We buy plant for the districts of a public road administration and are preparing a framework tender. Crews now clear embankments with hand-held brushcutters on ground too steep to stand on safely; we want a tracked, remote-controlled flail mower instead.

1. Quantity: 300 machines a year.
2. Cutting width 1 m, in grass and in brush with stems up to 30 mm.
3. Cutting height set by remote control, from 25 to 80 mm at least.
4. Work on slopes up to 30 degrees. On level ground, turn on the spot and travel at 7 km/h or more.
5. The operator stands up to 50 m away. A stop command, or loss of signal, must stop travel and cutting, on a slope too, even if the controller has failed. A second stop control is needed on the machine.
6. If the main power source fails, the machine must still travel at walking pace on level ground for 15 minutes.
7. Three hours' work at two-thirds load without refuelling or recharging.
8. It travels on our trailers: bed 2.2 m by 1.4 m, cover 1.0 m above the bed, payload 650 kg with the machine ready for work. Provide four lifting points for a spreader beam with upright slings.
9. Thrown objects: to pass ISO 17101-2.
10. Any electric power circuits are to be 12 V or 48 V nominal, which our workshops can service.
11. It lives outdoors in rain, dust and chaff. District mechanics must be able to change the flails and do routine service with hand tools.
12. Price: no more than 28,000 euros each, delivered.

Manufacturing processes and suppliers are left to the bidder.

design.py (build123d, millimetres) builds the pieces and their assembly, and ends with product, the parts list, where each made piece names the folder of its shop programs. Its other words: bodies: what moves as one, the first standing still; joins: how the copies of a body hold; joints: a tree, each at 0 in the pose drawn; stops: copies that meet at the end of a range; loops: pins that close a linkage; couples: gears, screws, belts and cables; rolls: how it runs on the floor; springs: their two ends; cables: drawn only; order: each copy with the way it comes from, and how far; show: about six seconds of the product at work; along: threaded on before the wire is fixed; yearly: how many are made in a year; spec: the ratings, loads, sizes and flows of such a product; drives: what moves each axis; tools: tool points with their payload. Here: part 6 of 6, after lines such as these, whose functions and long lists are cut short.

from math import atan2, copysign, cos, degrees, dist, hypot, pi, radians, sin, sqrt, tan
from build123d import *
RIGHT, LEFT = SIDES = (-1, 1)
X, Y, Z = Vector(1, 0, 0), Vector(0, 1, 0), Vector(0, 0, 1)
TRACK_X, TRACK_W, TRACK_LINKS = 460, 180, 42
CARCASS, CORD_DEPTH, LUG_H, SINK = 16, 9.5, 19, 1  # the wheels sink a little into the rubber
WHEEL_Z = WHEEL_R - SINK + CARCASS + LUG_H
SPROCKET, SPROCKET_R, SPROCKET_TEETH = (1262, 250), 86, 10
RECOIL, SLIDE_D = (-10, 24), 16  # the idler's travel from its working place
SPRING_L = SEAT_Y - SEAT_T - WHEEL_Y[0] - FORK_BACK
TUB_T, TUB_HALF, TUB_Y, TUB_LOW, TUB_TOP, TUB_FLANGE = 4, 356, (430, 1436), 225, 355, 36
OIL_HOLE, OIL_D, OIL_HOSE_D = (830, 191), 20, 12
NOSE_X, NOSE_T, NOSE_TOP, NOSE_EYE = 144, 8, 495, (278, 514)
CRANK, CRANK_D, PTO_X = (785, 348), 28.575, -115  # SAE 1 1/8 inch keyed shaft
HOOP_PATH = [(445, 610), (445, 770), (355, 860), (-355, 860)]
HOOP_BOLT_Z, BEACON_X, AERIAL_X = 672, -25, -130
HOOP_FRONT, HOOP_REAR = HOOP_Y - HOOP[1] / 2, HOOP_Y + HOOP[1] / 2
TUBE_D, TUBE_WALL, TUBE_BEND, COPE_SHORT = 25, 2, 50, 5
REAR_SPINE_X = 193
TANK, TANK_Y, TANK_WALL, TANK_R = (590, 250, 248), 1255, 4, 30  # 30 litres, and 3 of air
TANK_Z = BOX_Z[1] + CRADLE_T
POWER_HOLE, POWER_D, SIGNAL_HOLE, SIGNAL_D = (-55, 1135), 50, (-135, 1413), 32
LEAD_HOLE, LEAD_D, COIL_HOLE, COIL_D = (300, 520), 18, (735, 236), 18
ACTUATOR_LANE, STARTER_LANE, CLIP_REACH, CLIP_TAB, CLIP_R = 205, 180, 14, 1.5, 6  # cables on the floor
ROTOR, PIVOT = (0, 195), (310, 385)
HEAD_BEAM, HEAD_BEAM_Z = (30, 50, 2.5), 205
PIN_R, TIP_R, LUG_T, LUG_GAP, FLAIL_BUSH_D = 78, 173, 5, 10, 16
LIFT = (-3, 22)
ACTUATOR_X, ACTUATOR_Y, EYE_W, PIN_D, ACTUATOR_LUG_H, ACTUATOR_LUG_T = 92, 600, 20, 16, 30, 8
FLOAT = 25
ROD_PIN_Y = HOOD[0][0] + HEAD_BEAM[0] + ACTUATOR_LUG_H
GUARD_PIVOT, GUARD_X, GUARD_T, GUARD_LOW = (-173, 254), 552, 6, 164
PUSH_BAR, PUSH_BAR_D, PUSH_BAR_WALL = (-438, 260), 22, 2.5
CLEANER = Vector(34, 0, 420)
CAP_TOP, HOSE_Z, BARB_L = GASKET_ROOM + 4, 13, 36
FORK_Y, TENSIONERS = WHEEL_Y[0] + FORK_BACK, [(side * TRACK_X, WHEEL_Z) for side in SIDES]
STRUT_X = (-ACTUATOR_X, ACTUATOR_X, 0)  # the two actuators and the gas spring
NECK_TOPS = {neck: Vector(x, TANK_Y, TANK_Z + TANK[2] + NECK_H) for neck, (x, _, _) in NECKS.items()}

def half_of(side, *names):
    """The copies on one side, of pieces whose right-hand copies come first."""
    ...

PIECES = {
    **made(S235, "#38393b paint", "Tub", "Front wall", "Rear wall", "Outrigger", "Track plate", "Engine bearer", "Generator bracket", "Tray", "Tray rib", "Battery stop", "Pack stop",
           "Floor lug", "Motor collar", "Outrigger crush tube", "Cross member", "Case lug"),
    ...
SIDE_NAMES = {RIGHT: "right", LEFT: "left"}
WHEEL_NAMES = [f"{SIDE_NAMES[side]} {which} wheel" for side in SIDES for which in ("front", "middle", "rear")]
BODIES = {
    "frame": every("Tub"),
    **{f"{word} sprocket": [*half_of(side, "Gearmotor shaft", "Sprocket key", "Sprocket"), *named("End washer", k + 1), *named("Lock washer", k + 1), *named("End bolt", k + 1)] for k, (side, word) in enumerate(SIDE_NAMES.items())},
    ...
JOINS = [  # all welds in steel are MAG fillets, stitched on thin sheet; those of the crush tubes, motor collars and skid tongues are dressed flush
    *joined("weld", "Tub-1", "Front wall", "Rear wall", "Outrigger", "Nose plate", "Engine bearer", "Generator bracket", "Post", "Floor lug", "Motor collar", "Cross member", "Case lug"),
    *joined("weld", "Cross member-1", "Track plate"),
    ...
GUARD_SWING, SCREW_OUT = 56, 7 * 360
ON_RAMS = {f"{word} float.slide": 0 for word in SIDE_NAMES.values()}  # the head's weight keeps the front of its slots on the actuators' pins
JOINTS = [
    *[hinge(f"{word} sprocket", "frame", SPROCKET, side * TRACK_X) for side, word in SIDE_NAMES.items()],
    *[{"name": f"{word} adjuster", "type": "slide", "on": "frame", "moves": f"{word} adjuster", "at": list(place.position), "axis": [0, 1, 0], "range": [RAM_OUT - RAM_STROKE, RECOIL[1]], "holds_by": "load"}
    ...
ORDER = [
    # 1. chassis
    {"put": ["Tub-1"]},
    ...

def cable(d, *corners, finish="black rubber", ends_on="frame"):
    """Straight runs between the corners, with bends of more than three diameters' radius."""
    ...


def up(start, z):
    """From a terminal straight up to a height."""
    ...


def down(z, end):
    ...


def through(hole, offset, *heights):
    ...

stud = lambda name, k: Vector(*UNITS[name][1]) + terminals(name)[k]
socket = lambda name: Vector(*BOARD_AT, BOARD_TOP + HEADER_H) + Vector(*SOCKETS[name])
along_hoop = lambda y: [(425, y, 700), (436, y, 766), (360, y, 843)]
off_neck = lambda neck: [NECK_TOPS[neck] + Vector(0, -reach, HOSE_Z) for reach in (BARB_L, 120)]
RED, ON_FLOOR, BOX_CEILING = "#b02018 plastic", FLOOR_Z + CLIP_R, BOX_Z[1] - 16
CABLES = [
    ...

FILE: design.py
    cable(4, *up(socket("precharge"), 486), (-125, 1172, 486), (150, 1172, 486), *down(486, stud("Precharge module", 1))),
    cable(7, *up(socket("receiver"), 446), *down(446, stud("Receiver", 0))),
    cable(5, *up(socket("tilt sensor"), 512), (-120, 1160, 512), (10, 1160, 512), *down(512, stud("Tilt sensor", 0))),
    cable(5, *up(socket("driver"), 454), (-310, 1330, 454), (-310, 1230, 454), *down(454, stud("Motor driver", 0))),
    cable(6, *up(socket("right actuator"), 470), *through(SIGNAL_HOLE, (-6, -5), 470, ON_FLOOR), *[(-ACTUATOR_LANE, y, ON_FLOOR) for y in (1150, 758)], (-128, 758, ON_FLOOR), (-128, 668, ON_FLOOR),
          (-128, 615, 215), (-ACTUATOR_X, 600, 267), (-ACTUATOR_X, 570, 267), ends_on="right actuator"),
    cable(6, *up(socket("left actuator"), 455), *through(SIGNAL_HOLE, (6, -5), 455, ON_FLOOR), *[(ACTUATOR_LANE, y, ON_FLOOR) for y in (1150, 650)],
          (ACTUATOR_X, 612, 267), (ACTUATOR_X, 570, 267), ends_on="left actuator"),
    cable(5, *up(socket("clutch"), 436), *through(SIGNAL_HOLE, (-6, 6), 436, ON_FLOOR + 7), (-134, COIL_HOLE[0], ON_FLOOR + 7), (-134, *COIL_HOLE), (-174, *COIL_HOLE), (-163, CRANK[0] - 27, CRANK[1] - 62.5)),
    cable(8, *up(socket("engine"), 445), *through(SIGNAL_HOLE, (5, 5), 445, ON_FLOOR + 9), (-110, 1340, ON_FLOOR + 9), (70, 1100, ON_FLOOR + 9), (70, 1060, 360), (70, 927, 360)),
    cable(4, *up(socket("beacon"), LEAD_HOLE[1]), (-315, 1148, LEAD_HOLE[1]), *[(LEAD_HOLE[0] + 3, y, LEAD_HOLE[1]) for y in (1148, 1066)], *along_hoop(HOOP_REAR + 3), (BEACON_X, HOOP_REAR + 3, 843), (BEACON_X, HOOP_REAR + 3, 880)),
    cable(4, *up(stud("Receiver", 1), LEAD_HOLE[1]), (-145, 1142, LEAD_HOLE[1]), *[(LEAD_HOLE[0] - 3, y, LEAD_HOLE[1]) for y in (1142, 1072)], *along_hoop(HOOP_REAR + 8), (-70, HOOP_REAR + 8, 843), (AERIAL_X + 19, HOOP_REAR + 8, 860)),
    cable(12, *off_neck("Outlet"), (0, 1070, 760), (-30, 900, 612), (-30, 830, 612)),  # fuel hose to the carburettor's pump
    cable(12, *off_neck("Vent"), (-60, 1075, 775), (CLEANER.X - 20, 1000, 768), (CLEANER.X - 20, 945, 768)),  # vent hose to the air cleaner
    cable(8, NECK_TOPS["Outlet"] - Z * 30, (NECK_TOPS["Outlet"].X, TANK_Y, TANK_Z + TANK_WALL + 4)),  # weighted pick-up hose with its strainer, in the tank
    cable(2, NECK_TOPS["Filler"] + Vector(37, 0, 2), (165, TANK_Y + 45, 838), (REAR_SPINE_X - TUBE_D / 2, TANK_Y + 90, HOOP_PATH[2][1])),  # the cap's tether
    cable(OIL_HOSE_D, *[(x, *OIL_HOLE) for x in (120, TUB_HALF + 8)]),  # oil drain hose with its plug
]

SPROCKET_RATED, SPROCKET_PEAK = 165, 205  # N m, up to 375 degrees a second, and constant power beyond; a 30 degree slope with a full tank takes 160
TRACK_TURN = round(2 * pi * (SPROCKET_R + CORD_DEPTH))  # the way that one turn of the sprockets makes

product = {
    "name": "Tracked radio-controlled flail mower",
    "yearly": 300,
    "pieces": PIECES,
    "bodies": BODIES,
    "joins": JOINS,
    "joints": JOINTS,
    "stops": [{"joint": "chain guard", "at": 0, "between": ["Guard foot-1", "Buffer-1"]}, {"joint": "chain guard", "at": GUARD_SWING, "between": ["Apron-1", "Right end plate-1"]},
              {"joint": "head", "at": LIFT[0], "between": ["Head beam-1", "Nose plate-1"]},
              *[{"joint": f"{word} float.slide", "at": end, "between": [f"Actuator pin-{k + 4}", f"Actuator lug-{2 * k + 1}"]} for k, word in enumerate(SIDE_NAMES.values()) for end in (0, FLOAT)],
              *[{"joint": f"{word} tensioner", "at": end, "between": [f"Slide bush-{3 * k + 1}", f"Track beam-{k + 1}"]} for k, word in enumerate(SIDE_NAMES.values()) for end in RECOIL],
              *[{"joint": f"{word} adjuster", "at": RECOIL[1], "between": [f"Slide bush-{3 * k + 1}", f"Track beam-{k + 1}"]} for k, word in enumerate(SIDE_NAMES.values())]],
    "loops": [{"between": list(bodies), "at": [x, ROD_PIN_Y, HEAD_BEAM_Z], "axis": [1, 0, 0]} for x, bodies in zip(STRUT_X, (("right ram", "right float"), ("left ram", "left float"), ("gas spring rod", "head")))],
    "couples": [{"follows": "cross shaft", "drive": "crank", "between": ["Pulley-1", "Clutch sheave-1"], "belt": "Main belt-1"},
                {"follows": "rotor", "drive": "cross shaft", "between": ["Pulley-3", "Pulley-2"], "belt": "Rotor belt-1"},
                {"follows": "generator", "drive": "crank", "between": ["Generator rotor-1", "Crank pulley-1"], "belt": "Generator belt-1"},
                {"follows": "rotor belt roller", "drive": "cross shaft", "between": ["Belt tensioner roller-1", "Pulley-2"], "belt": "Rotor belt-1", "crossed": True},
                {"follows": "main belt roller", "drive": "crank", "between": ["Belt tensioner roller-2", "Clutch sheave-1"], "belt": "Main belt-1", "crossed": True},
                *[{"follows": name, "drive": f"{name.split()[0]} sprocket", "between": [f"Wheel disc-{2 * k + 1}", f"Sprocket-{k // 3 + 1}"], "belt": f"Track-{k // 3 + 1}"} for k, name in enumerate(WHEEL_NAMES)]],
    "springs": [{"copy": f"Tension spring-{k + 1}", "from": [f"{word} adjuster", [side * TRACK_X, FORK_Y + SPRING_L, WHEEL_Z]], "to": [f"{word} tensioner", [side * TRACK_X, FORK_Y, WHEEL_Z]]} for k, (side, word) in enumerate(SIDE_NAMES.items())],
    "drives": [*[{"joint": f"{word} sprocket", "by": half_of(side, "Gearmotor", "Gearmotor shaft"), "rated": SPROCKET_RATED, "peak": SPROCKET_PEAK, "speed": 1330, "brake": True} for side, word in SIDE_NAMES.items()],
               {"joint": "crank", "by": ["Engine-1", "Crankshaft-1"], "rated": 69, "peak": 75, "speed": 21600},
               {"joint": "head", "by": ["Actuator-1", "Actuator rod-1"], "rated": 1300, "peak": 1300, "speed": 1.6, "brake": True}],
    "rolls": {"along": [0, -1, 0], "wheels": [["roller", "Roller tube-1"]]},
    "cables": CABLES,
    "order": ORDER,
    "show": [{"move": {"head": LIFT[1], **ON_RAMS}, "seconds": 1}, {"move": {"crank": -720, "head": 0, **ON_RAMS}, "seconds": 1.5},
             {"move": {"crank": -2880, "roll": TRACK_TURN, "right sprocket": 360, "left sprocket": 360}, "seconds": 2.5, "steady": True},
             {"move": {"crank": -3960, "roll": 0, "right sprocket": 0, "left sprocket": 0, "head": LIFT[1], **ON_RAMS}, "seconds": 1.5, "steady": True}],
    "tools": [{"on": "Rotor tube-1", "at": [0, ROTOR[0], ROTOR[1] - TIP_R], "payload_kg": 0}],
    "spec": {"size": [1260, 1910, 910], "grams": 505000, "volts": 48, "hot": {"Silencer-1": 400},
             "work": [{"drive": "head", "by": "motor", "out": "head", "travel": LIFT[1] - LIFT[0], "rated": 1300000}],
             "loads": [{"joint": "right sprocket", "newton_metres": SPROCKET_PEAK}, {"joint": "left sprocket", "newton_metres": SPROCKET_PEAK}, {"joint": "rotor", "newton_metres": 90},
                       {"on": "Push bar-1", "newtons": 500, "way": [0, 1, 0], "at": [GUARD_X / 2, *PUSH_BAR]},
                       *[{"on": f"Nose plate-{k + 1}", "newtons": 2600, "way": [0, 0, 1], "at": [side * (NOSE_X + NOSE_T / 2), NOSE_EYE[0], NOSE_EYE[1] + 13]} for k, side in enumerate(SIDES)]],
             "flows": [{"of": "petrol", "in": list(NECK_TOPS["Filler"] - Z * 32), "out": list(NECK_TOPS["Outlet"] + Vector(0, 2 - BARB_L, HOSE_Z)), "bore": 4}]},
}
